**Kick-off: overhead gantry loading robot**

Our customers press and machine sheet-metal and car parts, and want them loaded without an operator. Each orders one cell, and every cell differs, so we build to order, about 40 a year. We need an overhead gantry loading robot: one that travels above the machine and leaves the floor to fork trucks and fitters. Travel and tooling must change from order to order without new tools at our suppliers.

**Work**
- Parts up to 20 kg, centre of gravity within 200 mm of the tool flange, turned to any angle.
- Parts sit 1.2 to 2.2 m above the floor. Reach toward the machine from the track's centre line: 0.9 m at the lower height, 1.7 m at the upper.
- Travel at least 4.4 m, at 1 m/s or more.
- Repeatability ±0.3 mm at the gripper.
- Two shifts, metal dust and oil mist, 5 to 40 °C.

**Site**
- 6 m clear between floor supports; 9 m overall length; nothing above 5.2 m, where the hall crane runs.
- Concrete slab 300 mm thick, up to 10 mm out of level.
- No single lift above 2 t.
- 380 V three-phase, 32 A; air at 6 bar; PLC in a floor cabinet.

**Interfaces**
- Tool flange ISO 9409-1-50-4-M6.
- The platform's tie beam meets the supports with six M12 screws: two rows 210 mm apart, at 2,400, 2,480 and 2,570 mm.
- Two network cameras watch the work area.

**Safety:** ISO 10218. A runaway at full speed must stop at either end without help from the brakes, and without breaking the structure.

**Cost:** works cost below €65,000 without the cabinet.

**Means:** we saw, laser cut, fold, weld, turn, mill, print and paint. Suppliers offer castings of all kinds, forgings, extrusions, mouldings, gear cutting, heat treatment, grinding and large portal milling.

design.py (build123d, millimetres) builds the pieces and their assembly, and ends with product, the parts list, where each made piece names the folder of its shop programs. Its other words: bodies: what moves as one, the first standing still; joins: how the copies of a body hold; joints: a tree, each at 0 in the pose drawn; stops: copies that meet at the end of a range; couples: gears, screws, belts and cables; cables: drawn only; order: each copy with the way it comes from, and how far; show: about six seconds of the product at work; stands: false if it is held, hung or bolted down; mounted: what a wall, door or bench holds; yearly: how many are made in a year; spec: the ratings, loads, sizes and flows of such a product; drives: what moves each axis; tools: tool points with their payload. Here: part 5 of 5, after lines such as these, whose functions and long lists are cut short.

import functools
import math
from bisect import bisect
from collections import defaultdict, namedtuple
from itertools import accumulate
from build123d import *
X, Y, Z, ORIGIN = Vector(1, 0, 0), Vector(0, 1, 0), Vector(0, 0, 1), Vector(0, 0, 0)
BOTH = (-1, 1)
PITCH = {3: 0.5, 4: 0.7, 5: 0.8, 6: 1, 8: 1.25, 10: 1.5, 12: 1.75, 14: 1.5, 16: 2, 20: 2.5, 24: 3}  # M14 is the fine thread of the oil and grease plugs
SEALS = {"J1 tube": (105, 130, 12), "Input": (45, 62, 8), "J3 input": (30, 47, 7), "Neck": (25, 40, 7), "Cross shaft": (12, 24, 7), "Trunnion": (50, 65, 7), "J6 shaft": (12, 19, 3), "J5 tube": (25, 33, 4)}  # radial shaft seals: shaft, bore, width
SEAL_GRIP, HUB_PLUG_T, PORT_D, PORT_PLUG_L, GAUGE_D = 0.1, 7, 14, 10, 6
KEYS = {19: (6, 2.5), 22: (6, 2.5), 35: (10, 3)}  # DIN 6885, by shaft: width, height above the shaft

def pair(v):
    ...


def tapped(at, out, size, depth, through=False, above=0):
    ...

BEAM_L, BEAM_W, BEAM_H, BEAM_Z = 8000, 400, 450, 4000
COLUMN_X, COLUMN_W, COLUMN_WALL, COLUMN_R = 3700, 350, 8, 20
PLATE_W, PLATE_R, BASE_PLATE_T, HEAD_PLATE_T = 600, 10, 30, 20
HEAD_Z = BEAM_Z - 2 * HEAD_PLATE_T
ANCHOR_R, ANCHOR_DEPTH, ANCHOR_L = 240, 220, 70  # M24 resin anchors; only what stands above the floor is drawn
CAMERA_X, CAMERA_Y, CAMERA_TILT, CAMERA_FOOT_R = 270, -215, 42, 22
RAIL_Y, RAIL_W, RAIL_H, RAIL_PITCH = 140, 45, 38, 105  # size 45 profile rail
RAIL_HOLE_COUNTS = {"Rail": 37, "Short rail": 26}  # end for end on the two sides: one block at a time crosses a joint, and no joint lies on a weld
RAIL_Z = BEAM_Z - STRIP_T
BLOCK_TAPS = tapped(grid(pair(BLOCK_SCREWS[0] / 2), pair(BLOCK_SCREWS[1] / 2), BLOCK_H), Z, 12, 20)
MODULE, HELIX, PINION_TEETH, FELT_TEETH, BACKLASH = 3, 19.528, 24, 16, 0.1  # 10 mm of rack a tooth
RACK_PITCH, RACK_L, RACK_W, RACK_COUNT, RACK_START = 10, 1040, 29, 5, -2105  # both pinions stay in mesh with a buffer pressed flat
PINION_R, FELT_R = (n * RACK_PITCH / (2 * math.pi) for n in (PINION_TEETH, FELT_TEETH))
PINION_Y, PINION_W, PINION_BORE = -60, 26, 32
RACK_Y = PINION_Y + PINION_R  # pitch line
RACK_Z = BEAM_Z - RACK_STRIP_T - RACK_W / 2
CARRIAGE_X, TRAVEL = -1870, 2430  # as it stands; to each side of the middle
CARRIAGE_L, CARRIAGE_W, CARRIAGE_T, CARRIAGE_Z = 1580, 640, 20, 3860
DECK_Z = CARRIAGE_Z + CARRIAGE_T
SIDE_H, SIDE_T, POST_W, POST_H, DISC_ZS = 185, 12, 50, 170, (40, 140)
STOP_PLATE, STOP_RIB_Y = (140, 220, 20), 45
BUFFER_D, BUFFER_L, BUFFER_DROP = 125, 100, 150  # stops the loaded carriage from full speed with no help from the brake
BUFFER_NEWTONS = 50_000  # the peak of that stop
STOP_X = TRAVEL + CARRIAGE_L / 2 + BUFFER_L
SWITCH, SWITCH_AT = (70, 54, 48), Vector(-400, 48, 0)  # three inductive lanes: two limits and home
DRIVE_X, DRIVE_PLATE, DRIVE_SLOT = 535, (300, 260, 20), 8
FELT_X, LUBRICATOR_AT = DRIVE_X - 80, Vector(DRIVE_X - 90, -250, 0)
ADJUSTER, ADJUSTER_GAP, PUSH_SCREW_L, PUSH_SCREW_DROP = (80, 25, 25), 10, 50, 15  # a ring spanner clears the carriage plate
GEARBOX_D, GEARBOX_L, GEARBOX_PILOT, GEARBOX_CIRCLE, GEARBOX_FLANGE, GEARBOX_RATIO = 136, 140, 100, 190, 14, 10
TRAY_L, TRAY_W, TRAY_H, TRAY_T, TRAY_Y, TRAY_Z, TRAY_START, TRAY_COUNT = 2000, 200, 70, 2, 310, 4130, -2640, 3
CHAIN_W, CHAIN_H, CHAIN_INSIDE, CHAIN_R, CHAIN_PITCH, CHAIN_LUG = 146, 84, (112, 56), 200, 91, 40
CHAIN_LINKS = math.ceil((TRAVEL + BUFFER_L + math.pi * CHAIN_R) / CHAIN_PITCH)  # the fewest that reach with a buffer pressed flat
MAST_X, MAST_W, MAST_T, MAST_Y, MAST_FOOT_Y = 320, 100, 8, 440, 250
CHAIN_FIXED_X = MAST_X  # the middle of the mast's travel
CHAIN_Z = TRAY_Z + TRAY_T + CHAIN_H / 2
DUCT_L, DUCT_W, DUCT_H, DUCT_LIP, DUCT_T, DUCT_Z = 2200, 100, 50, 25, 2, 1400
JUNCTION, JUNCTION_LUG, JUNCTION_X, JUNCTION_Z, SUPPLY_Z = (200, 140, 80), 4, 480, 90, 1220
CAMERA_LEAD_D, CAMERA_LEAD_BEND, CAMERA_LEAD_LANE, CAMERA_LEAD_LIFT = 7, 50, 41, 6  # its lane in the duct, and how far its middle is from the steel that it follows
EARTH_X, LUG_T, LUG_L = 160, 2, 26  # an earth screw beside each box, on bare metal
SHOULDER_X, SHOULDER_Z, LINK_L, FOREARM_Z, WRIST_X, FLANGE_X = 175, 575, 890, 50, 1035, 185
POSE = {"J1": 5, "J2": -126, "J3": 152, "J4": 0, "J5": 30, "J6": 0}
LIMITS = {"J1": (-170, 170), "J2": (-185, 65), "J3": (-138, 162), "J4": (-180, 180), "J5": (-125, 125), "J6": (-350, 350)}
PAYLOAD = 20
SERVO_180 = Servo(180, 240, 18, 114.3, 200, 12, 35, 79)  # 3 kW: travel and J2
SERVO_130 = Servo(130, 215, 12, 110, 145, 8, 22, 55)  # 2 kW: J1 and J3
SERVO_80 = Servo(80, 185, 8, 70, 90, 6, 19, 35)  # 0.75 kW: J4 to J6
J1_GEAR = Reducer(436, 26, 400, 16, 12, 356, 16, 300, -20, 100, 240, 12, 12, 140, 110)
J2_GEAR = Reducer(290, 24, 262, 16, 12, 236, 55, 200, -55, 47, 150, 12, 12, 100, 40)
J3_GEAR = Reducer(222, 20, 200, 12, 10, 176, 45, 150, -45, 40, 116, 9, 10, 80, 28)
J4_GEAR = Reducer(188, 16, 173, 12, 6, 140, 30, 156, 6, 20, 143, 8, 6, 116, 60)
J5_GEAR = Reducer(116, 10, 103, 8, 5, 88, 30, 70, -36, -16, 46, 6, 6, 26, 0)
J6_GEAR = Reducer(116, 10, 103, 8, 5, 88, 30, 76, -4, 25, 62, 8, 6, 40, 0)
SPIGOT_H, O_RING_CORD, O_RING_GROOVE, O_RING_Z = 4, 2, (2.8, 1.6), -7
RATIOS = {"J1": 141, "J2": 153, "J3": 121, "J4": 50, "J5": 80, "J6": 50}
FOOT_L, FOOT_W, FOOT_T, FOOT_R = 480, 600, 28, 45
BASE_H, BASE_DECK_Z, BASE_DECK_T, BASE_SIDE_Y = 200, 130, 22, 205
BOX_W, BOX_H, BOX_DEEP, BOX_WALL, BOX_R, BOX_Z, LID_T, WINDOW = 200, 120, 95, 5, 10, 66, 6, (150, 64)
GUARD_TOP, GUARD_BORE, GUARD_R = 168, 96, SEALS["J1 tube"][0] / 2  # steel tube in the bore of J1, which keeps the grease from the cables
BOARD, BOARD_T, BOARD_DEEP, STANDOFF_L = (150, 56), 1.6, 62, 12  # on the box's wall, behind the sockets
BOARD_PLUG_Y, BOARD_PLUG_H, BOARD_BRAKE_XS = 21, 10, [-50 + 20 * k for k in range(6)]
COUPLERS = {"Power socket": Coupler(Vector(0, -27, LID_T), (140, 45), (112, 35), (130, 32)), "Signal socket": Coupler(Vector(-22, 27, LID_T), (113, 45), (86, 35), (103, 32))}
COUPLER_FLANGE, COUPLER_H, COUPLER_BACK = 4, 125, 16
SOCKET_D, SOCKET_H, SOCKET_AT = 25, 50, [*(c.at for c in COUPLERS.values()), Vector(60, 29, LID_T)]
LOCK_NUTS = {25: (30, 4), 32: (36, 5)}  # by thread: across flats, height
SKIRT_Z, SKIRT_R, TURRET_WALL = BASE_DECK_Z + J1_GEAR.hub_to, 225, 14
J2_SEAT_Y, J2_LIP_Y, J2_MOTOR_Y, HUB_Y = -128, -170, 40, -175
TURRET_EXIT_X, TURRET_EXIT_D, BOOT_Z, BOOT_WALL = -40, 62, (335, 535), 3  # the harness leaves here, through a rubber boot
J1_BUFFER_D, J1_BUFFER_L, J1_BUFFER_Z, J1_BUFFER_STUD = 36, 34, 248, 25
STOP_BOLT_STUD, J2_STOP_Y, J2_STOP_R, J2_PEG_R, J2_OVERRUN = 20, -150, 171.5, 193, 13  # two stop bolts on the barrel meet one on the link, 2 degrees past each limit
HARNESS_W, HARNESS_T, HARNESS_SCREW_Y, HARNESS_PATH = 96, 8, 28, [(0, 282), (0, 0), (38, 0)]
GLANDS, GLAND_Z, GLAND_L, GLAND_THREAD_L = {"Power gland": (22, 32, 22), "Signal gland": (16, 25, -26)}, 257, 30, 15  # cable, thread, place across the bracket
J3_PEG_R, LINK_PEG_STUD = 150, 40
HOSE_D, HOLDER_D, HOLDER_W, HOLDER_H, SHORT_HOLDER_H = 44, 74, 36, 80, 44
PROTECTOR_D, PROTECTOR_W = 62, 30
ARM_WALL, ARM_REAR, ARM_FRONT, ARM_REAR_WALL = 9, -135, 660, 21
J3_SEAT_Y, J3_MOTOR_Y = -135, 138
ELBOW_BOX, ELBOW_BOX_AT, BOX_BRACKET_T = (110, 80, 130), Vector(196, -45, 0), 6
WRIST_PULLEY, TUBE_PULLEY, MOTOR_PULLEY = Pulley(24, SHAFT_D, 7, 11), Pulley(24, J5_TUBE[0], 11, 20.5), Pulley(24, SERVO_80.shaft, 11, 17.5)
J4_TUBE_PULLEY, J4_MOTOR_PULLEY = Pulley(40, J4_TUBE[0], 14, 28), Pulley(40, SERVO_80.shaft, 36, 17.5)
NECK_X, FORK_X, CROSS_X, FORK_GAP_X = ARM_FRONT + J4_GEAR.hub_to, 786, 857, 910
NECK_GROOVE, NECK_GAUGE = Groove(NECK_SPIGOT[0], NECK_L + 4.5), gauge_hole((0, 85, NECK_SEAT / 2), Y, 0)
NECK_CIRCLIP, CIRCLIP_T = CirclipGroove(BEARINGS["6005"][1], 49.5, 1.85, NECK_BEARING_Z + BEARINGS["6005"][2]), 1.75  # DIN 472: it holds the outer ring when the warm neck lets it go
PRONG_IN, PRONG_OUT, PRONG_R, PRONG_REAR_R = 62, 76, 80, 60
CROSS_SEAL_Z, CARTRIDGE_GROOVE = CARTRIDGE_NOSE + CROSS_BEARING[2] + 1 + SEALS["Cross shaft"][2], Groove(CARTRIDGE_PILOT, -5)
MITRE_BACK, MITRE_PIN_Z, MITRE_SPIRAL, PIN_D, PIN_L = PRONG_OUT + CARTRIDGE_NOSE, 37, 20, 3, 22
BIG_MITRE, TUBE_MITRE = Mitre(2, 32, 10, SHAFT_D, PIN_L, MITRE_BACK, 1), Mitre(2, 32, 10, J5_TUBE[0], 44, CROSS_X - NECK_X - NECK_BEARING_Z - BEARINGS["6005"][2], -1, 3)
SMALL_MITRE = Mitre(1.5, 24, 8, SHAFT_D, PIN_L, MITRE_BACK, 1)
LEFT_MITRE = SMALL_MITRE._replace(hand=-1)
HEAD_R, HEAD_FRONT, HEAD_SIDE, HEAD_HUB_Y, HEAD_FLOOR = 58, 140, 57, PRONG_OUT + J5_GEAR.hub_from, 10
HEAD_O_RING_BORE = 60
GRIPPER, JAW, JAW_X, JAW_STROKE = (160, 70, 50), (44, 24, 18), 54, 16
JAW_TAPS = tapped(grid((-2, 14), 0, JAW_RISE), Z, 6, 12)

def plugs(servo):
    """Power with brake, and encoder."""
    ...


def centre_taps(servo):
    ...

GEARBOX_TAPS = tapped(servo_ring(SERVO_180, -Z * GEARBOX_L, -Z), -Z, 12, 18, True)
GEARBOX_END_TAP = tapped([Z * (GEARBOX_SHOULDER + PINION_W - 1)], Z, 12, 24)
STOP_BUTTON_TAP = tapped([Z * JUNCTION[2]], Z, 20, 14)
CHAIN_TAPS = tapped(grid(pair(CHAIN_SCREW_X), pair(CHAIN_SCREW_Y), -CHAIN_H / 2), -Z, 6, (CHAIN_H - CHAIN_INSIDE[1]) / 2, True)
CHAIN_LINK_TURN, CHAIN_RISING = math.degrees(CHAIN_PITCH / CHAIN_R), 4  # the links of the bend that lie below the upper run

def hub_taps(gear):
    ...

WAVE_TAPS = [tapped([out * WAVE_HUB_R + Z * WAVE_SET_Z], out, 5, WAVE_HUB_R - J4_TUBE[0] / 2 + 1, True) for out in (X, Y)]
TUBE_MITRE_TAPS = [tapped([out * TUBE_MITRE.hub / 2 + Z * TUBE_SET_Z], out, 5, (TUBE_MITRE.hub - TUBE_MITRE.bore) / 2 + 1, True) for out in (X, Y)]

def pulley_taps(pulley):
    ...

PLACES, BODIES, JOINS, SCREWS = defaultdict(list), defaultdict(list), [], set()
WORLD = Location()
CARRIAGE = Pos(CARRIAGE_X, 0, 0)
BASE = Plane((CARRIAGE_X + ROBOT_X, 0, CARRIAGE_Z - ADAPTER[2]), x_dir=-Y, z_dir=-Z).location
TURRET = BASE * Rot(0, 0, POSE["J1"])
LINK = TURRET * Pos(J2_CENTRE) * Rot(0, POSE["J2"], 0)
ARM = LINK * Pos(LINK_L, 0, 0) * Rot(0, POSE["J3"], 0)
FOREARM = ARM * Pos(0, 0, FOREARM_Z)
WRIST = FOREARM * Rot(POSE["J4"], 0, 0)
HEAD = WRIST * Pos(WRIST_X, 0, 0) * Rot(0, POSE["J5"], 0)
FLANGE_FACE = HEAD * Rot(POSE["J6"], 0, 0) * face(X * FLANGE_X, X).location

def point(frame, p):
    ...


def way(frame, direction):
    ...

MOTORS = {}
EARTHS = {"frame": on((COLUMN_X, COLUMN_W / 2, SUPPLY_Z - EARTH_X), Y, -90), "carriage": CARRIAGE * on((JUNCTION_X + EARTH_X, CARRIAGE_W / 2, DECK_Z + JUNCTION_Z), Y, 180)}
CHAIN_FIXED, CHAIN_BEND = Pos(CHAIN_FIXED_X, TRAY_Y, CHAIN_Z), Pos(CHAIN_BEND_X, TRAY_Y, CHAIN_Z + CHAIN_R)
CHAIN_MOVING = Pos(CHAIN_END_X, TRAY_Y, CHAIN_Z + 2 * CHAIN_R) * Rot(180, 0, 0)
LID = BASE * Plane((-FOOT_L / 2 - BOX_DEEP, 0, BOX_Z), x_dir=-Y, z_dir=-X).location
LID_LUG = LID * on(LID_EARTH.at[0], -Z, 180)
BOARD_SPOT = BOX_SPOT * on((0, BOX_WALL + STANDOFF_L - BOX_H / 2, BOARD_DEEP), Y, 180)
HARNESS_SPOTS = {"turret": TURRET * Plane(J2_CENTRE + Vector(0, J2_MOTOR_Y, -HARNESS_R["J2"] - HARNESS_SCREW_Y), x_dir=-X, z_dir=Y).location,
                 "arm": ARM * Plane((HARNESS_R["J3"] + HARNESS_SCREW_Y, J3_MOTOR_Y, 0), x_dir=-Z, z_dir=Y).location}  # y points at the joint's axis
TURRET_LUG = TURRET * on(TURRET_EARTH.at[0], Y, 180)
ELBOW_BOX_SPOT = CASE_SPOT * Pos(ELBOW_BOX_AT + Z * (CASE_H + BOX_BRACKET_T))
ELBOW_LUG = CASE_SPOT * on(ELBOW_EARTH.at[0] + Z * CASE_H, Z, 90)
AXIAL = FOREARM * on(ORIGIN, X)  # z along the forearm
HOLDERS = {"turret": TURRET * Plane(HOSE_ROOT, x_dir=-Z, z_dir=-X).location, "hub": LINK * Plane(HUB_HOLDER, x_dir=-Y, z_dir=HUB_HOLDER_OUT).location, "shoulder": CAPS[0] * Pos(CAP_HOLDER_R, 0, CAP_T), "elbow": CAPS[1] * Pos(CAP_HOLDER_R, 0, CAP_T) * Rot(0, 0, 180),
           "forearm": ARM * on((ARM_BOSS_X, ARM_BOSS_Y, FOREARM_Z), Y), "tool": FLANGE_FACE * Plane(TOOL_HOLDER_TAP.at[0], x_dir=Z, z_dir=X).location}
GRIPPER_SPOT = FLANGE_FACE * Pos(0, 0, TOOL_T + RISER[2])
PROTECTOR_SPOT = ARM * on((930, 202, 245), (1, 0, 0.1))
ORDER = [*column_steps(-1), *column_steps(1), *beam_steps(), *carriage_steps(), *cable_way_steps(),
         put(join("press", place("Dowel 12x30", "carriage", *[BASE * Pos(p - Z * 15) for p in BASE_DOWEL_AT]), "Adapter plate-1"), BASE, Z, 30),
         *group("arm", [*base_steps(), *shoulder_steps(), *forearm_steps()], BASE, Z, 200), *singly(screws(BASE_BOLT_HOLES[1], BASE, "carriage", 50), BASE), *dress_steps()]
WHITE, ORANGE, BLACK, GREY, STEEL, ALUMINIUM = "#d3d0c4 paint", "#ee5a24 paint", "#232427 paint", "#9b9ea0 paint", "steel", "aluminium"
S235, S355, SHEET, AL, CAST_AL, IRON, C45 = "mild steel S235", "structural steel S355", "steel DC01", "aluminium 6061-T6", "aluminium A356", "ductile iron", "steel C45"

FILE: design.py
MADE = {
    (S355, WHITE): ["Column", "Beam half"],
    (S235, WHITE): ["Base plate", "Head plate", "Foot plate", "Gusset", "Tie pad", "End plate", "Rail strip", "Rack strip", "Stop plate", "Stop rib", "Switch cam", "Tray bracket",
                    "Carriage plate", "Front plate", "Rear plate", "Side post", "Block pad", "Bumper", "Adapter plate", "Chain mast"],
    (SHEET, WHITE): ["Tray", "Duct"],
    (S235, BLACK): ["Drive plate", "Connector box", "Connector lid", "Box bracket", "Harness bracket"],
    (SHEET, BLACK): ["Belt hatch", "Hose fender"],
    (S355, BLACK): ["J1 stop"],
    (S235, GREY): ["Fork bar", "Fork pocket"],
    (S235, "blackened steel"): ["Clamp disc", "Adjuster", "End washer"],
    (C45, "blackened steel"): ["Rack"],
    ("case-hardening steel 16MnCr5", STEEL): ["Pinion"],
    ("alloy steel 42CrMo4", "blackened steel"): ["Tool flange"],
    ("hardened shaft steel", STEEL): ["J4 tube", "J5 tube", "J6 shaft", "Cross shaft"],
    (C45, STEEL): ["Cartridge", "Cable guard"],
    (IRON, BLACK): ["Base"],
    (IRON, ORANGE): ["Turret"],
    (CAST_AL, ORANGE): ["Link arm", "Arm housing", "Wrist fork", "Wrist head", "Belt cover"],  # the four that carry load are treated to T6
    (AL, ORANGE): ["Hub cap", "Wrist neck"],
    (AL, BLACK): ["Gear case", "Motor spacer"],
    (AL, ALUMINIUM): ["Tool plate", "Gripper riser", "Finger"],
    ("FR4", "green"): ["Brake board"]}


def threads(*taps):
    return [{"male": False, "d": t.d, "pitch": PITCH[t.d], "from": list(p), "to": list(p - t.out * t.depth)} for t in taps if t.kind == "tap" for p in t.at]


def stud(size, length):
    return [{"male": True, "d": size, "pitch": PITCH[size], "from": [0, 0, 0], "to": [0, 0, -length]}]


def fine_thread(male, size, end):
    return [{"male": male, "d": size, "pitch": 1.5, "from": [0, 0, 0], "to": [0, 0, end]}]


def unit(name, finish, grams, material="steel", threads=()):
    return {"bought": name, "finish": finish, "material": material, "grams": grams, **({"threads": threads} if threads else {})}


SERVOS = {SERVO_180: ("AC servo motor 3 kW 380 V 14.3 Nm, to 4500 rpm, with 24 V 32 Nm brake, safety-rated absolute encoder and thermal protector", 15000, 4500), SERVO_130: ("AC servo motor 2 kW 380 V 7.7 Nm, to 5000 rpm, with 24 V 13 Nm brake, safety-rated absolute encoder and thermal protector", 8500, 2200),
          SERVO_80: ("AC servo motor 0.75 kW 380 V 2.4 Nm, to 6000 rpm, with 24 V 2.5 Nm brake, safety-rated absolute encoder and thermal protector", 2900, 700)}
REDUCERS = {"J1": (J1_GEAR, "hollow cycloidal reducer 141:1 with main bearings and lip seals", 28000, 32000), "J2": (J2_GEAR, "cycloidal reducer 153:1 with main bearings and lip seal", 11000, 16000),
            "J3": (J3_GEAR, "cycloidal reducer 121:1 with main bearings and lip seal", 5500, 8000), "J4": (J4_GEAR, "hollow strain wave reducer size 40, 50:1, with crossed roller bearing and lip seals", 3000, 1500),
            "J5": (J5_GEAR, "strain wave reducer size 25, 80:1, with crossed roller bearing and lip seals", 1100, 550), "J6": (J6_GEAR, "strain wave reducer size 25, 50:1, with crossed roller bearing and lip seals", 1200, 800)}
GEARBOX, GUIDE, FELT_SET = "planetary gearbox size 140, 10:1, 3 arcmin, with clamp hub", "linear guide size 45, rail with flanged blocks", "felt lubrication pinion module 3 with its axle"
CHAIN = (f"drag chain {CHAIN_INSIDE[1]}x{CHAIN_INSIDE[0]}, radius {CHAIN_R}, {CHAIN_LINKS} links of {CHAIN_PITCH}, heavy series (igus E4.56 or equal), self-supporting for 2.8 m with 2.5 kg/m of fill, "
         "with steel threads in its end brackets, and strain relief")
GRIPPER_UNIT = "parallel gripper with double-acting air cylinder, size 160, 16 mm a jaw, with 24 V valve, check valve and two position sensors"
BOUGHT = {
    **{f"Screw M{size}x{length}": {"bought": f"ISO4762 M{size}x{length}"} for size, length in SCREWS},
    "Anchor": unit(f"resin anchor stud M24, set {ANCHOR_DEPTH} mm into the floor", "zinc steel", 250, threads=stud(24, ANCHOR_L)), "Levelling screw": {"bought": "ISO4017 M24x60"}, "Washer M24": {"bought": "ISO7089 M24"}, "Nut M24": {"bought": "ISO4032 M24"},
    "Jack screw": {"bought": "ISO4017 M16x70"}, "Jack nut": {"bought": "ISO4032 M16"}, "Head bolt": {"bought": "ISO4017 M20x70"}, "Washer M20": {"bought": "ISO7089 M20"}, "Nut M20": {"bought": "ISO4032 M20"},
    **{f"Washer M{size}": {"bought": f"ISO7089 M{size}"} for size in (5, 10, 12)}, "Push screw": {"bought": f"ISO4017 M10x{PUSH_SCREW_L}"}, "Lock nut": {"bought": "ISO4032 M10"}, "Set screw": {"bought": "ISO4026 M5x8"}, "Dowel 6x16": {"bought": "ISO2338 6x16"}, "Dowel 12x30": {"bought": "ISO2338 12x30"},
    "Spring pin": unit(f"spring pin ISO 8752 {PIN_D}x{PIN_L}", "blackened steel", 1),
    "Standoff": unit(f"hexagon spacer M3x{STANDOFF_L}", "brass", 2, "brass", threads(tapped([Z * STANDOFF_L], Z, 3, STANDOFF_L))),
    **{f"Bearing {name} {part}": {"bought": f"BEARING {name}"} for name in ("6001", "6005") for part in ("outer", "inner")},
    **{f"Bearing {name} {part}": unit(f"deep groove ball bearing {name}-2RS", STEEL, grams) for name, grams in (("6810", 26), ("6908", 56)) for part in ("outer", "inner")},
    "Neck circlip": {**unit(f"internal circlip DIN 472 {NECK_CIRCLIP.bore}x{CIRCLIP_T}", "blackened steel", 6, "spring steel"), "flexible": True},
    "Needle bearing": unit("machined needle bearing NK12/12", STEEL, 12), "Tube needle bearing": unit("machined needle bearing NK25/16", STEEL, 33),
    "Thrust bearing": unit("needle thrust bearing AXK1226 with two washers AS1226", STEEL, 9),
    "Inner steady": unit("thin ball bearing 6701-ZZ, greased for life", STEEL, 3), "Outer steady": unit("thin ball bearing 6705-ZZ, greased for life", STEEL, 7),
    **{f"{name} seal": unit(f"radial shaft seal {d}x{bore}x{width}", "black rubber", round((bore ** 2 - d ** 2) * width / 800), "rubber FKM") for name, (d, bore, width) in SEALS.items()},
    **{f"{j} hub plug": unit(f"sealing end cap {g.bore}x{HUB_PLUG_T}", "black rubber", 8, "rubber NBR") for j, g in (("J2", J2_GEAR), ("J3", J3_GEAR))},
    **{f"{name} O-ring": {"bought": f"ORING {g.d - 2 * O_RING_GROOVE[1]:g}x{O_RING_CORD}", "material": "rubber NBR"} for name, g in (("Neck", NECK_GROOVE), ("Cartridge", CARTRIDGE_GROOVE))},
    "Head O-ring": {"bought": f"ORING {HEAD_O_RING_BORE}x{O_RING_CORD}", "material": "rubber NBR"},
    "Port plug": unit("hexagon socket taper plug DIN 906 M14x1.5", "zinc steel", 9, threads=stud(PORT_D, PORT_PLUG_L)),
    "Tensioner": unit("eccentric belt tensioner, flanged roller 30x10 on a sealed bearing", ALUMINIUM, 55, "aluminium"),
    "Earth lug": unit("ring terminal M6 for 6 mm2, with captive toothed washer", "tin", 4, "copper"),
    "Cable boot": unit("cable protection sleeve 62x3, 200 long", "black rubber", 140, "rubber CR"),
    "Grip pad": unit("gripper pad 24x28x3, 80 Shore A", "black rubber", 3, "rubber NBR"),
    **{name: unit(GUIDE, "#3a3c3e paint", 1090 * count) for name, count in RAIL_HOLE_COUNTS.items()}, "Guide block": unit(GUIDE, STEEL, 2800, threads=threads(BLOCK_TAPS._replace(depth=22))),
    "Buffer": unit(f"cellular polyurethane buffer {BUFFER_D}x{BUFFER_L}, 1500 J, with M12 stud", "#b89b50 plastic", 800, "polyurethane", stud(12, 18)), "J1 buffer": unit("stop bolt M24 class 12.9 with polyurethane collar 36x34", "black plastic", 230, threads=stud(24, J1_BUFFER_STUD)),
    "Stop bolt": unit("stop bolt M20 class 12.9 with polyurethane collar 36x34", "black plastic", 170, threads=stud(20, STOP_BOLT_STUD)),
    "Long stop bolt": unit(f"stop bolt M20x{LINK_PEG_STUD} class 12.9 with polyurethane collar 36x34", "black plastic", 210, threads=stud(20, LINK_PEG_STUD)),
    **{f"Servo {s.side}": unit(name, BLACK, case) for s, (name, case, _) in SERVOS.items()}, **{f"Rotor {s.side}": unit(name, STEEL, rotor, threads=threads(*centre_taps(s))) for s, (name, _, rotor) in SERVOS.items()},
    "Gearbox case": unit(GEARBOX, "#b5b2b0 paint", 10500, threads=threads(GEARBOX_TAPS)), "Gearbox carrier": unit(GEARBOX, STEEL, 3000, threads=threads(GEARBOX_END_TAP)), "Gearbox sun": unit(GEARBOX, STEEL, 900),
    **{f"{j} reducer case": unit(name, {"J1": BLACK, "J4": ORANGE}.get(j, STEEL), case) for j, (g, name, case, _) in REDUCERS.items()},
    **{f"{j} reducer hub": unit(name, STEEL, hub, threads=threads(hub_taps(g))) for j, (g, name, _, hub) in REDUCERS.items()},
    **{f"{j} O-ring": {"bought": f"ORING {g.pilot - 2 * O_RING_GROOVE[1]:g}x{O_RING_CORD}", "material": "rubber NBR"} for j, (g, *_) in REDUCERS.items()},
    **{f"{j} input gear": unit(REDUCERS[j][1], STEEL, grams) for j, grams in (("J1", 600), ("J2", 1600), ("J3", 1200))},
    **{f"{j} wave generator": unit(REDUCERS[j][1], STEEL, grams, threads=threads(*WAVE_TAPS) * (j == "J4")) for j, grams in (("J4", 1100), ("J5", 300), ("J6", 380))},
    "Felt axle": unit(FELT_SET, STEEL, 150, threads=stud(10, 14)), "Felt pinion": unit(FELT_SET, "#d9d2b8 felt", 20, "felt"),
    "Lubricator": unit("electric lubricator 125 ml 24 V with level contact", "#c9412f plastic", 420, "PA6", stud(10, 14)),
    "Limit switch": unit("inductive multiple limit switch 24 V, three lanes, 8 mm range", "#30506e paint", 480, "aluminium"),
    "Junction box": unit("terminal box IP65 200x140x80 with keyed plugs and an air bulkhead", GREY, 1800, "aluminium"), "Elbow box": unit("terminal box IP65 110x80x130 with keyed plugs", "#c8cacc paint", 700, "aluminium"),
    "Supply box": unit("connector box IP65 200x140x80 with keyed heavy-duty sockets and an air coupling", GREY, 1900, "aluminium", threads(STOP_BUTTON_TAP)),
    "Stop button": unit("emergency stop button 24 V with two NC contacts", "#d01818 plastic", 60, "PA6", stud(20, 12)),
    "Camera": unit("network camera 12 V 5 W on its ceiling bracket", "white paint", 600, "aluminium", [{"male": True, "d": 8, "pitch": PITCH[8], "from": [0, 0, 0], "to": [0, 0, 14]}]),
    "Chain end": unit(CHAIN, "black plastic", 500, "PA6", threads(CHAIN_TAPS)), "Drag chain": unit(CHAIN, "black plastic", 9500, "PA6", threads(CHAIN_TAPS)),
    "Power socket": unit("keyed heavy-duty connector 24B IP65, bulkhead housing and hood with M32 gland, six 3-pole modules 690 V 40 A and PE", GREY, 950, "aluminium"),
    "Signal socket": unit("keyed heavy-duty connector 16B IP65, shielded bulkhead housing and hood with M32 gland, 72 contacts 250 V 10 A and PE", GREY, 700, "aluminium"),
    "Socket": unit("keyed M23 panel socket with its plug, for bus, 24 V and air", "nickel", 140, "brass", fine_thread(True, SOCKET_D, -COUPLER_BACK)),
    **{name: unit(f"lock nut M{size}x1.5", "nickel", grams, "brass", fine_thread(False, size, LOCK_NUTS[size][1])) for name, size, grams in (("Socket nut", 25, 9), ("Gland nut", 32, 14))},
    **{name: unit(f"strain relief cable gland M{size}x1.5 with long thread, for {d} mm cable", "black plastic", 2 * d, "PA6", fine_thread(True, size, -GLAND_THREAD_L)) for name, (d, size, _) in GLANDS.items()},
    **{name: unit(f"spiral mitre gear, hardened and ground, module {g.module}, {g.teeth} teeth, {'right' if g.hand > 0 else 'left'} hand, bore {g.bore}", STEEL, grams, threads=threads(*TUBE_MITRE_TAPS) * (g is TUBE_MITRE))
       for name, g, grams in (("Big mitre", BIG_MITRE, 210), ("Tube mitre", TUBE_MITRE, 440), ("Small mitre", SMALL_MITRE, 70), ("Left mitre", LEFT_MITRE, 70))},
    **{name: unit(f"timing pulley HTD {p.teeth}-5M-9, bore {p.bore}" + " with keyway" * (p.bore in KEYS), ALUMINIUM, grams, "aluminium", threads(*pulley_taps(p)))
       for name, p, grams in (("Wrist pulley", WRIST_PULLEY, 40), ("Tube pulley", TUBE_PULLEY, 45), ("Motor pulley", MOTOR_PULLEY, 45), ("J4 tube pulley", J4_TUBE_PULLEY, 105), ("J4 motor pulley", J4_MOTOR_PULLEY, 155))},
    "Wrist belt": unit("timing belt HTD 480-5M-9", "black rubber", 18, "rubber CR"), "Motor belt": unit("timing belt HTD 320-5M-9", "black rubber", 12, "rubber CR"), "J4 belt": unit("timing belt HTD 400-5M-9", "black rubber", 15, "rubber CR"),
    "Coupling": unit("bellows coupling with clamp hubs, 19 keyed to 12", ALUMINIUM, 110, "aluminium"),
    "Hose holder": unit("sliding conduit clamp NW36 on an 80 mm stem", "black plastic", 220, "PA6-GF30", stud(10, 12)), "Hub holder": unit("fixed conduit clamp NW36, ribbed, on an M10 foot", "black plastic", 160, "PA6-GF30", stud(10, 12)),
    "Tool holder": unit("fixed conduit clamp NW36, ribbed, on an M8 foot", ALUMINIUM, 240, "aluminium", stud(8, 12)),
    "Gripper": unit(GRIPPER_UNIT, "#8f9296 paint", 1700, "aluminium"), "Jaw": unit(GRIPPER_UNIT, STEEL, 150, threads=threads(JAW_TAPS))}


def hinge(name, parent, child, frame, at=ORIGIN, axis=Z):
    span = {"range": [limit - POSE[name] for limit in LIMITS[name]]} if name in LIMITS else {}
    return {"name": name, "type": "hinge", "on": parent, "moves": child, "at": point(frame, at), "axis": way(frame, axis), **span}


def spindle(name, parent, frame, at=ORIGIN, axis=Z):
    return hinge(name, parent, name, frame, at, axis)


def couple(follows, drive, ratio, *between, **more):
    return {"follows": follows, "drive": drive, **({"ratio": ratio} if ratio else {}), "between": list(between), **more}


def drive(name, rated, peak, speed, **more):
    return {"joint": name, "by": MOTORS[name][0], "rated": rated, "peak": peak, "speed": speed, "brake": True, **more}


def cable(d, *legs, finish="black rubber"):
    """legs are (link, frame, stations); a station is a place, or a place and a heading. Without one, the cable heads from the station before to the one after."""
    stations = [(link, frame, *(s if len(s) == 2 else (s, None))) for link, frame, row in legs for s in row]
    places = [Vector(point(frame, p)) for _, frame, p, _ in stations]
    passing = lambda k: (places[k + 1] - places[k]).normalized() + (places[k] - places[k - 1]).normalized()
    return {"d": d, "finish": finish, "through": [[link, list(places[k]), way(WORLD, passing(k)) if heading is None else way(frame, heading)] for k, (link, frame, _, heading) in enumerate(stations)]}


def to_plug(motor, k, lead=45):
    """The last leg of a motor's power (0) or encoder (1) cable."""
    _, spot, servo, link = MOTORS[motor]
    return link, spot, [(plugs(servo)[k] + X * lead, -X), (plugs(servo)[k], -X)]


def through_holder(name, link, height=HOLDER_H):
    return link, HOLDERS[name], [((s * HOLDER_W / 2, 0, height), X) for s in BOTH]


def supply_line(d, lane, finish):
    """From the box on the column up the duct, along the tray, through the drag chain and down the mast."""
    x, y, wall, top = COLUMN_X + lane, TRAY_Y - lane, COLUMN_W / 2 + DUCT_H / 2, CHAIN_Z + 2 * CHAIN_R
    column = [((x, wall, SUPPLY_Z + JUNCTION[1] / 2), Z), ((x, wall, DUCT_Z + DUCT_L), Z), ((x, 350, BEAM_Z - 50), Z), (x - 70 - lane / 2, y + 30, CHAIN_Z - 35), ((TRAY_START + TRAY_COUNT * TRAY_L + 90, y, CHAIN_Z), -X), ((CHAIN_FIXED_X, y, CHAIN_Z), -X)]
    bend = [((0, -lane, -CHAIN_R), -X), ((-CHAIN_R, -lane, 0), Z), ((0, -lane, CHAIN_R), X)]
    drop, back, side = JUNCTION_X + lane, MAST_Y + 40, CARRIAGE_W / 2 + JUNCTION[2]
    mast = [((MAST_X + CHAIN_LUG / 2, y, top), X), ((drop, back, top - 220), -Z), ((drop, back, DECK_Z + JUNCTION_Z + back - side), -Z), ((drop, side, DECK_Z + JUNCTION_Z), -Y)]
    return cable(d, ("frame", WORLD, column), ("frame", CHAIN_BEND, bend), ("carriage", CARRIAGE, mast), finish=finish)


def camera_lead(side):
    """From the box up the duct, behind the other lines, and under a head plate to the camera's foot. The left one goes by way of the tray, beside the chain."""
    bend, x, wall, under = CAMERA_LEAD_BEND, COLUMN_X - side * CAMERA_LEAD_LANE, COLUMN_W / 2 + CAMERA_LEAD_LIFT, HEAD_Z - CAMERA_LEAD_LIFT
    foot, edge = side * (COLUMN_X - CAMERA_X), COLUMN_X - PLATE_W / 2
    stations = [((x, wall, z), Z) for z in (SUPPLY_Z + JUNCTION[1] / 2, DUCT_Z + DUCT_L)]
    if side > 0:
        stations += [((x, wall, under - bend), Z), ((x - bend, wall, under), -X), ((foot + bend, wall, under), -X)]
    else:
        y, z, web, drop = TRAY_Y - TRAY_W / 2 + 10, TRAY_Z + 13, BEAM_W / 2 + CAMERA_LEAD_LIFT, 20 - edge
        stations += [((x, PLATE_W / 2 + 25, BEAM_Z - bend), Z), ((x - 3 * bend, TRAY_Y - 30, z), -X), ((edge, TRAY_Y - 30, z), -X), ((edge - 5 * bend, y, z), -X), ((TRAY_START, y, z), -X),
                     ((drop + bend, web, z), -X), ((drop, web, z - bend), -Z), ((drop, web, under + bend), -Z), ((drop, web - bend, under), -Y)]
    stations += [(((foot + side * edge) / 2, y, under), -Y) for y in (STOP_PLATE[0] / 2, -STOP_PLATE[0] / 2)]  # between the gusset and the stop's ribs
    return cable(CAMERA_LEAD_D, ("frame", WORLD, [*stations, ((foot, CAMERA_Y + CAMERA_FOOT_R, under), -Y)]), finish="#d3d0c4 plastic")


def box_floor(x):
    return (JUNCTION_X + x, CARRIAGE_W / 2 + JUNCTION[2] / 2, DECK_Z + JUNCTION_Z - JUNCTION[1] / 2), -Z


def onto_deck(x, *stations):
    """From the junction box over the rear plate, and down to the deck."""
    x, y, z = JUNCTION_X + x, CARRIAGE_W / 2, DECK_Z + SIDE_H
    return "carriage", CARRIAGE, [((x, y + 24, DECK_Z + JUNCTION_Z + JUNCTION[1] / 2), Z), ((x, y - 6, z + 20), -Y), ((x, y - 40, z - 20), -Z), ((x, y - 40, DECK_Z + 40), -Z), ((x, y - 75, DECK_Z + 6), -Y), *stations]


def arm_feed(d, k):
    """From the junction box to socket k behind the arm's base."""
    tip, drop = SOCKET_AT[k] + Z * (COUPLER_H if k < len(COUPLERS) else SOCKET_H), 160 + 40 * k
    return cable(d, ("carriage", CARRIAGE, [box_floor(-80 + 26 * k), ((JUNCTION_X - 80 - drop, 540 + 25 * k, CARRIAGE_Z - drop + 40), -X)]), ("carriage", LID, [(tip + Z * 30, -Z), (tip, -Z)]))

def up_the_base(k, lane, x, y):
    """From socket k through the base's window and the bore of J1, to a place in the turret's opening."""
    return [("carriage", LID, [((-lane, SOCKET_AT[k].Y, LID_T - COUPLER_BACK), -Z)]), ("carriage", BASE, [((-FOOT_L / 2 + 15, lane, BOX_Z - 8), X), ((-90, y, BOX_Z - 8), X), ((x, y, BASE_DECK_Z + 15), Z)]),
            ("turret", TURRET, [((x - 12, y, BASE_DECK_Z + GUARD_TOP), Z), *[((TURRET_EXIT_X + x, y, z), Z) for z in BOOT_Z]])]


def through_gland(name, link, heading):
    """A cable's run through its gland, toward the joint's axis (1) or away from it (-1)."""
    return link, HARNESS_SPOTS[link], [((GLANDS[name][2], HARNESS_T + y, GLAND_Z), Y * heading) for y in (-GLAND_THREAD_L, GLAND_L)[::heading]]


def elbow_leg(name, k):
    """From the boot round to the gland at J2, free beside the link arm to the gland at J3, and round that motor to the box on the elbow."""
    y2, y3, lane = J2_MOTOR_Y + GLAND_Z, J3_MOTOR_Y + GLAND_Z, 28 * k
    return [("turret", TURRET, [(-60 - lane, 70, 670 + lane), (-120 - lane, 230, 660 + lane), ((-100 - lane, y2, 500), X - 3 * Z), ((SHOULDER_X - 105, y2, 345 - lane), X)]), through_gland(name, "turret", 1),
            ("link arm", LINK, [((170, y2 - 10, -10 - lane), X - 0.2 * Z), (430, y2 - 15 - lane, -100), (LINK_L - 230, y2 + 20, lane - 140)]), ("arm", ARM, [((-15 - lane, y3, -100), Z)]), through_gland(name, "arm", -1),
            ("arm", ARM, [((200 + lane, y3 - 75, lane - 55), -Y - 0.7 * Z), ((100, 245 - lane, -125), -X), ((-170, 215 - lane, -150), -X)]),
            ("arm", ELBOW_BOX_SPOT, [((15 - lane, ELBOW_BOX[1] / 2 + s, 50 + 40 * k), -Y) for s in (25, 0)])]


def from_elbow_box(x, y, *stations):
    return [("arm", ELBOW_BOX_SPOT, [((x, y, ELBOW_BOX[2]), Z)]), ("arm", ARM, stations)]


def brake_lead(x):
    """From a brake's plug on the board to its pair in the power cables."""
    return cable(4, ("carriage", BOARD_SPOT, [((x, BOARD_PLUG_Y, BOARD_T + BOARD_PLUG_H), Z)]), ("carriage", BASE, [((-FOOT_L / 2 + 15, 30, BOX_Z - 8), X)]))


HOSE_END = Vector(85, -70, 120)  # beside the gripper, behind its jaws
CHAIN_BAND = CHAIN_H / 4

# The electrics. The cabinet is left out; its cables end at the box on the right column.
#   380 V 3-phase 32 A, from the cabinet's isolator through two contactors: the seven servo drives
#   24 V 10 A, from the cabinet's power supply: brakes (a 2 A fuse for each on the brake board), switches, lubricator, gripper valve; 12 V 1 A for the cameras
#   6 bar air, from the shop's main: the gripper
#   travel motor: drive 7 (30 A peak), 4 x 2.5 mm2 with a brake pair; its encoder on a cable of its own; both through the drag chain and the junction box
#   J1 to J6: drives 1 to 6 (30 A peak for J2, 20 A for J1 and J3, 8 A for the wrist), each through a 40 A module of its own in the power socket; J3 to J6 by way of the elbow box
#   encoders (36 cores), thermal protectors (12) and brakes (10): 58 of the signal socket's 72 contacts
#   brakes: each from its own drive's brake contact, through its own channel of the brake board, on a pair in the power cables. A 39 V clamp closes it in about 40 ms.
#     One axis at a time is released from the pendant, or without drive power by a 24 V release box on the signal socket
#   limit switches: on cores of their own to the safety relay. Over a limit cam the travel is held to 0.25 m/s, and stopped if it is faster
#   home switch, lubricator, gripper valve and its two sensors: PLC inputs and outputs on the violet bus cable, by way of the junction box, the M23 socket and the thick hose
#   cameras: each on a cable of its own from the box on the column, with two 0.75 mm2 cores for 12 V and two screened pairs to the cabinet's network switch
#   earth: a core of each power cable to its motor, and a green-yellow wire from each box to the column, the carriage, the connector lid, the turret and the elbow
#   stop button: two NC contacts to the safety relay, stop category 1: the drives stop and hold the axes, the brakes close, and after 1 s both contactors open
CABLES = [
    *[supply_line(*line) for line in ((10, -41, "blue plastic"), (10, -29, "#5b2a86 plastic"), (16, -14, "black rubber"), (22, 7, "black rubber"), (14, 27, "black rubber"), (9, 41, "black rubber"))],
    *[cable(CHAIN_BAND, ("frame", CHAIN_BEND * Rot(0, CHAIN_RISING * CHAIN_LINK_TURN, 0), [((0, y, -CHAIN_R - z), -X)]), ("frame", CHAIN_BEND, [((0, y, CHAIN_R + z), X)]),
            ("carriage", CHAIN_MOVING, [((-CHAIN_LUG / 2 - CHAIN_PITCH, -y, -z), X)]), finish="black plastic")
      for y in pair((CHAIN_W - CHAIN_BAND) / 2) for z in (*pair(CHAIN_BAND / 2), *pair((CHAIN_H - CHAIN_BAND) / 2))],  # the chain's side bands, over the top of the bend and along the upper run
    *[cable(d, ("carriage", CARRIAGE, [box_floor(40 + 30 * k)]), to_plug("travel", k, 90)) for k, d in enumerate((14, 9))],
    cable(6, onto_deck(-70, (330, 120, DECK_Z + 6), ((250, 20, DECK_Z + 6), -X), ((SWITCH_AT.X + 150, 20, DECK_Z + 6), -X), (SWITCH_AT + Vector(SWITCH[0] / 2, 0, DECK_Z + 24), -X))),
    cable(5, onto_deck(-90, ((JUNCTION_X - 110, -170, DECK_Z + 6), -Y), (LUBRICATOR_AT + Vector(-36, 0, DECK_Z + 40), X))),
    cable(4, ("carriage", CARRIAGE, [(LUBRICATOR_AT + Vector(0, 12, DECK_Z + 6), Y), ((FELT_X, RACK_Y - FELT_R - 12, DECK_Z + 6), Y)]), finish="clear"),  # grease
    arm_feed(22, 0), arm_feed(18, 1), arm_feed(14, 2), *[brake_lead(x) for x in BOARD_BRAKE_XS],
    cable(6, ("carriage", LID, [((0, SOCKET_AT[1].Y - 14, LID_T - COUPLER_BACK), -Z)]), ("carriage", BOARD_SPOT, [((0, -BOARD_PLUG_Y, BOARD_T + BOARD_PLUG_H), -Z)])),
    cable(10, *up_the_base(0, 48, -16, 14), ("turret", TURRET, [(-110, 50, 620), (-230, 110, 590), (-285, 118, 510)]), to_plug("J1", 0, 25)),
    cable(7, *up_the_base(1, 22, -22, 2), ("turret", TURRET, [(-110, 30, 600), (-220, 80, 585), (-255, 106, 540)]), to_plug("J1", 1, 15)),
    cable(12, *up_the_base(0, 34, -2, 20), ("turret", TURRET, [(-42, 70, 600), (-30, 150, 590)]), to_plug("J2", 0, 30)),
    cable(7, *up_the_base(1, 14, 12, 18), ("turret", TURRET, [(-28, 80, 620), (-25, 190, 600)]), to_plug("J2", 1, 30)),
    cable(22, *up_the_base(0, -22, 10, -4), *elbow_leg("Power gland", 0)), cable(16, *up_the_base(1, 0, -10, -14), *elbow_leg("Signal gland", 1)),
    *[cable(d, ("arm", ELBOW_BOX_SPOT, [((ELBOW_BOX[0] / 2, 0, 50 + 30 * k), X)]), to_plug("J3", k, 30)) for k, d in enumerate((8, 6))],
    *[cable(d, *from_elbow_box(-35 + 20 * k, 25, (-420 - 15 * k, 150, -60), (-380 - 20 * k, 80, -175)), to_plug("J4", k, 25)) for k, d in enumerate((8, 6))],
    *[cable(d, *from_elbow_box(5 + 20 * k, 25, (-445 - 15 * k, 150, -70), (-400 - 20 * k, 10, -200)), to_plug("J5", k, 25)) for k, d in enumerate((8, 6))],
    *[cable(d, *from_elbow_box(-35 + 20 * k, -25, (-425 - 15 * k, 150, 120), (-410 - 25 * k, 60, 190)), to_plug("J6", k, 25)) for k, d in enumerate((8, 6))],
    *[cable(5, (link, spot, [((LUG_L, 0, 3.2), X), ((reach, 0, 12), X)]), finish="#9bc21c plastic") for (link, spot), reach in zip(EARTHS.items(), (EARTH_X - JUNCTION[1] / 2, EARTH_X - JUNCTION[0] / 2))],
    cable(4, ("carriage", LID_LUG, [((LUG_L, 0, 3.2), X)]), ("carriage", LID, [(36, -4, -22), (SOCKET_AT[0] + Vector(40, 4, -COUPLER_BACK), Z)]), finish="#9bc21c plastic"),
    cable(4, *up_the_base(0, -40, 4, -22), ("turret", TURRET, [(-32, 5, 595)]), ("turret", TURRET_LUG, [((LUG_L, 0, 3.2), -X)]), finish="#9bc21c plastic"),
    cable(4, ("arm", ELBOW_LUG, [((LUG_L, 0, 3.2), X)]), ("arm", ELBOW_BOX_SPOT, [((-ELBOW_BOX[0] / 2, 28, 20), X)]), finish="#9bc21c plastic"),
    # The gripper's air and bus line passes through J1 with the harness, and runs on in the thick hose. That is gripped at the turret, the shoulder and the tool,
    # and slides in the three clamps between: the loop at the elbow feeds the wrist, and its spring draws the hose back
    cable(14, *up_the_base(2, -SOCKET_AT[2].X, -7, 3), ("turret", TURRET, [((-46, -46, 655), -Y)]), ("turret", HOLDERS["turret"], [((-HOLDER_W / 2, 0, SHORT_HOLDER_H), X)])),
    cable(HOSE_D, through_holder("turret", "turret", SHORT_HOLDER_H), ("turret", TURRET, [(-120, -150, 455), (-165, -275, 370), (-60, -335, 335), (110, -255, 345), (265, -185, 385), (368, -160, 468)]), through_holder("hub", "link arm", SHORT_HOLDER_H),
          ("link arm", LINK, [(-205, -390, -70), (-270, -440, 90), (-190, -470, 200), (-80, -450, 80)]), through_holder("shoulder", "link arm"), through_holder("elbow", "link arm"),
          ("link arm", LINK, [(1200, -350, 50)]), ("arm", ARM, [(-400, -60, 330), (-230, 170, 240), (100, 200, 140)]), through_holder("forearm", "arm"),
          ("arm", ARM, [(790, 200, 210)]), ("arm", PROTECTOR_SPOT, [(Z * z, Z) for z in pair(PROTECTOR_W / 2)]), ("arm", ARM, [(1060, 200, 240)]),
          through_holder("tool", "flange", SHORT_HOLDER_H), ("flange", FLANGE_FACE, [(210, -22, 96), (HOSE_END, -X)])),
    cable(PROTECTOR_D, ("arm", PROTECTOR_SPOT, [(Z * z, Z) for z in pair(PROTECTOR_W / 2)]), finish="black plastic"),  # the wear ring on the hose's loop
    cable(8, ("flange", FLANGE_FACE, [(HOSE_END + Y * 6, -X)]), ("flange", GRIPPER_SPOT, [((30, -GRIPPER[1] / 2, 16), Y)]), finish="blue plastic"),
    cable(8, ("flange", FLANGE_FACE, [(HOSE_END - Y * 6, -X), (0, -110, 110), (-10, -130, 40), (45, -120, 30), (35, -95, 95)]), ("flange", GRIPPER_SPOT, [((-20, -GRIPPER[1] / 2, 24), Y)]), finish="#5b2a86 plastic"),
    *[camera_lead(side) for side in BOTH]]

product = {
    "name": "Overhead gantry loading robot",
    "yearly": 40,
    "pieces": {**{name: {"folder": name.lower().replace(" ", "_"), "material": material, "finish": finish} for (material, finish), names in MADE.items() for name in names}, **BOUGHT},
    "bodies": dict(BODIES),
    "joins": JOINS,
    "joints": [
        {"name": "travel", "type": "slide", "on": "frame", "moves": "carriage", "at": point(CARRIAGE, Z * (RAIL_Z - RAIL_H)), "axis": [1, 0, 0], "range": [-TRAVEL - CARRIAGE_X, TRAVEL - CARRIAGE_X]},
        hinge("J1", "carriage", "turret", BASE, Z * SKIRT_Z), hinge("J2", "turret", "link arm", LINK, Y * HUB_Y, Y), hinge("J3", "link arm", "arm", ARM, Y * HUB_Y, Y),
        hinge("J4", "arm", "wrist", FOREARM, X * ARM_FRONT, X), hinge("J5", "wrist", "head", HEAD, ORIGIN, Y), hinge("J6", "head", "flange", HEAD, X * HEAD_FRONT, X),
        *[{"name": f"{side} jaw", "type": "slide", "on": "flange", "moves": f"{side} jaw", "at": point(GRIPPER_SPOT, (s * JAW_X, 0, GRIPPER[2])), "axis": way(GRIPPER_SPOT, -s * X), "range": [0, JAW_STROKE]} for side, s in (("left", 1), ("right", -1))],
        spindle("pinion", "carriage", CARRIAGE, (DRIVE_X, PINION_Y, RACK_Z)), spindle("felt pinion", "carriage", CARRIAGE, (FELT_X, RACK_Y - FELT_R, RACK_Z)),
        *[spindle(f"{name} rotor", "wrist" if name == "J6" else link, spot) for name, (_, spot, _, link) in MOTORS.items()],
        spindle("J4 shaft", "arm", AXIAL), spindle("J5 shaft", "wrist", AXIAL),
        spindle("J5 cross shaft", "wrist", WRIST, (CROSS_X, PRONG_OUT, 0), Y), spindle("J5 input", "wrist", WRIST, (WRIST_X, PRONG_OUT, 0), Y),
        spindle("J6 cross shaft", "wrist", WRIST, (CROSS_X, -PRONG_OUT, 0), -Y), spindle("J6 idler", "head", HEAD, -Y * PRONG_OUT, -Y), spindle("J6 input", "head", HEAD, X * HEAD_FRONT, X)],
    "stops": [{"joint": "travel", "at": s * TRAVEL - CARRIAGE_X, "between": [f"Bumper-{1 + (s > 0)}", f"Buffer-{1 + (s < 0)}"]} for s in BOTH],
    "couples": [
        couple("pinion", "travel", 360 / (PINION_TEETH * RACK_PITCH), "Pinion-1", "Rack-1"), couple("felt pinion", "travel", 360 / (FELT_TEETH * RACK_PITCH), "Felt pinion-1", "Rack-1"),
        couple("travel rotor", "pinion", GEARBOX_RATIO, "Gearbox sun-1", "Gearbox carrier-1", unit=True),
        *[couple(f"{j} rotor", j, RATIOS[j], f"{j} input gear-1", f"{j} reducer hub-1", unit=True) for j in ("J1", "J2", "J3")],
        *[couple(name, j, -RATIOS[j], f"{j} wave generator-1", f"{j} reducer hub-1", unit=True) for j, name in (("J4", "J4 shaft"), ("J5", "J5 input"), ("J6", "J6 input"))],
        couple("J4 rotor", "J4 shaft", None, "J4 motor pulley-1", "J4 tube pulley-1", belt="J4 belt-1"),
        couple("J5 cross shaft", "J5 input", None, "Wrist pulley-2", "Wrist pulley-1", belt="Wrist belt-1"), couple("J5 shaft", "J5 cross shaft", 1, "Tube mitre-1", "Big mitre-1"),
        couple("J5 rotor", "J5 shaft", None, "Motor pulley-1", "Tube pulley-1", belt="Motor belt-1"),
        couple("J6 idler", "J6 input", -1, "Small mitre-2", "Left mitre-2"), couple("J6 cross shaft", "J6 idler", None, "Wrist pulley-3", "Wrist pulley-4", belt="Wrist belt-2"),
        couple("J6 rotor", "J6 cross shaft", 1, "Left mitre-1", "Small mitre-1")],
    "drives": [drive("travel", 2200, 6600, 1200), drive("J1", 870, 2400, 200), drive("J2", 1750, 4000, 175), drive("J3", 745, 1960, 190), drive("J4", 85, 250, 400),
               drive("J5", 110, 178, 400, **{"with": "J4"}), drive("J6", 70, 127, 600, **{"with": "J4"}),  # the J6 motor turns with J5 too
               *[{"joint": f"{side} jaw", "by": ["Gripper-1", f"Jaw-{k + 1}"], "rated": 800, "peak": 800, "speed": 100} for k, side in enumerate(("left", "right"))]],
    "tools": [{"on": "Tool flange-1", "at": point(FLANGE_FACE, ORIGIN), "payload_kg": PAYLOAD}],
    "cables": CABLES,
    "order": ORDER,
    "show": [{"move": {"J2": 50, "J3": -60, "J5": 30}, "seconds": 1.2},
             {"move": {"J1": -50, "J2": 65, "J3": -110, "J5": -30, "J6": 90}, "seconds": 1.2}, {"move": {"left jaw": JAW_STROKE, "right jaw": JAW_STROKE}, "seconds": 0.4},
             {"move": {"travel": 3000, "J1": 70, "J2": 40, "J3": -55, "J4": 60, "J6": 0}, "seconds": 2.6},
             {"move": {"J1": 135, "J2": 65, "J3": -110, "J4": 0, "J6": -90}, "seconds": 1.0}, {"move": {"left jaw": 0, "right jaw": 0}, "seconds": 0.4}],
    "stands": False,
    "mounted": [name for name in BODIES["frame"] if name.startswith(("Base plate", "Anchor"))],
    "spec": {"grams": 3_200_000, "size": [BEAM_L, None, None], "volts": 380,
             "loads": [{"on": "Stop plate-1", "newtons": BUFFER_NEWTONS, "way": [1, 0, 0], "at": [STOP_X, 0, BEAM_Z - BUFFER_DROP]}]},
}
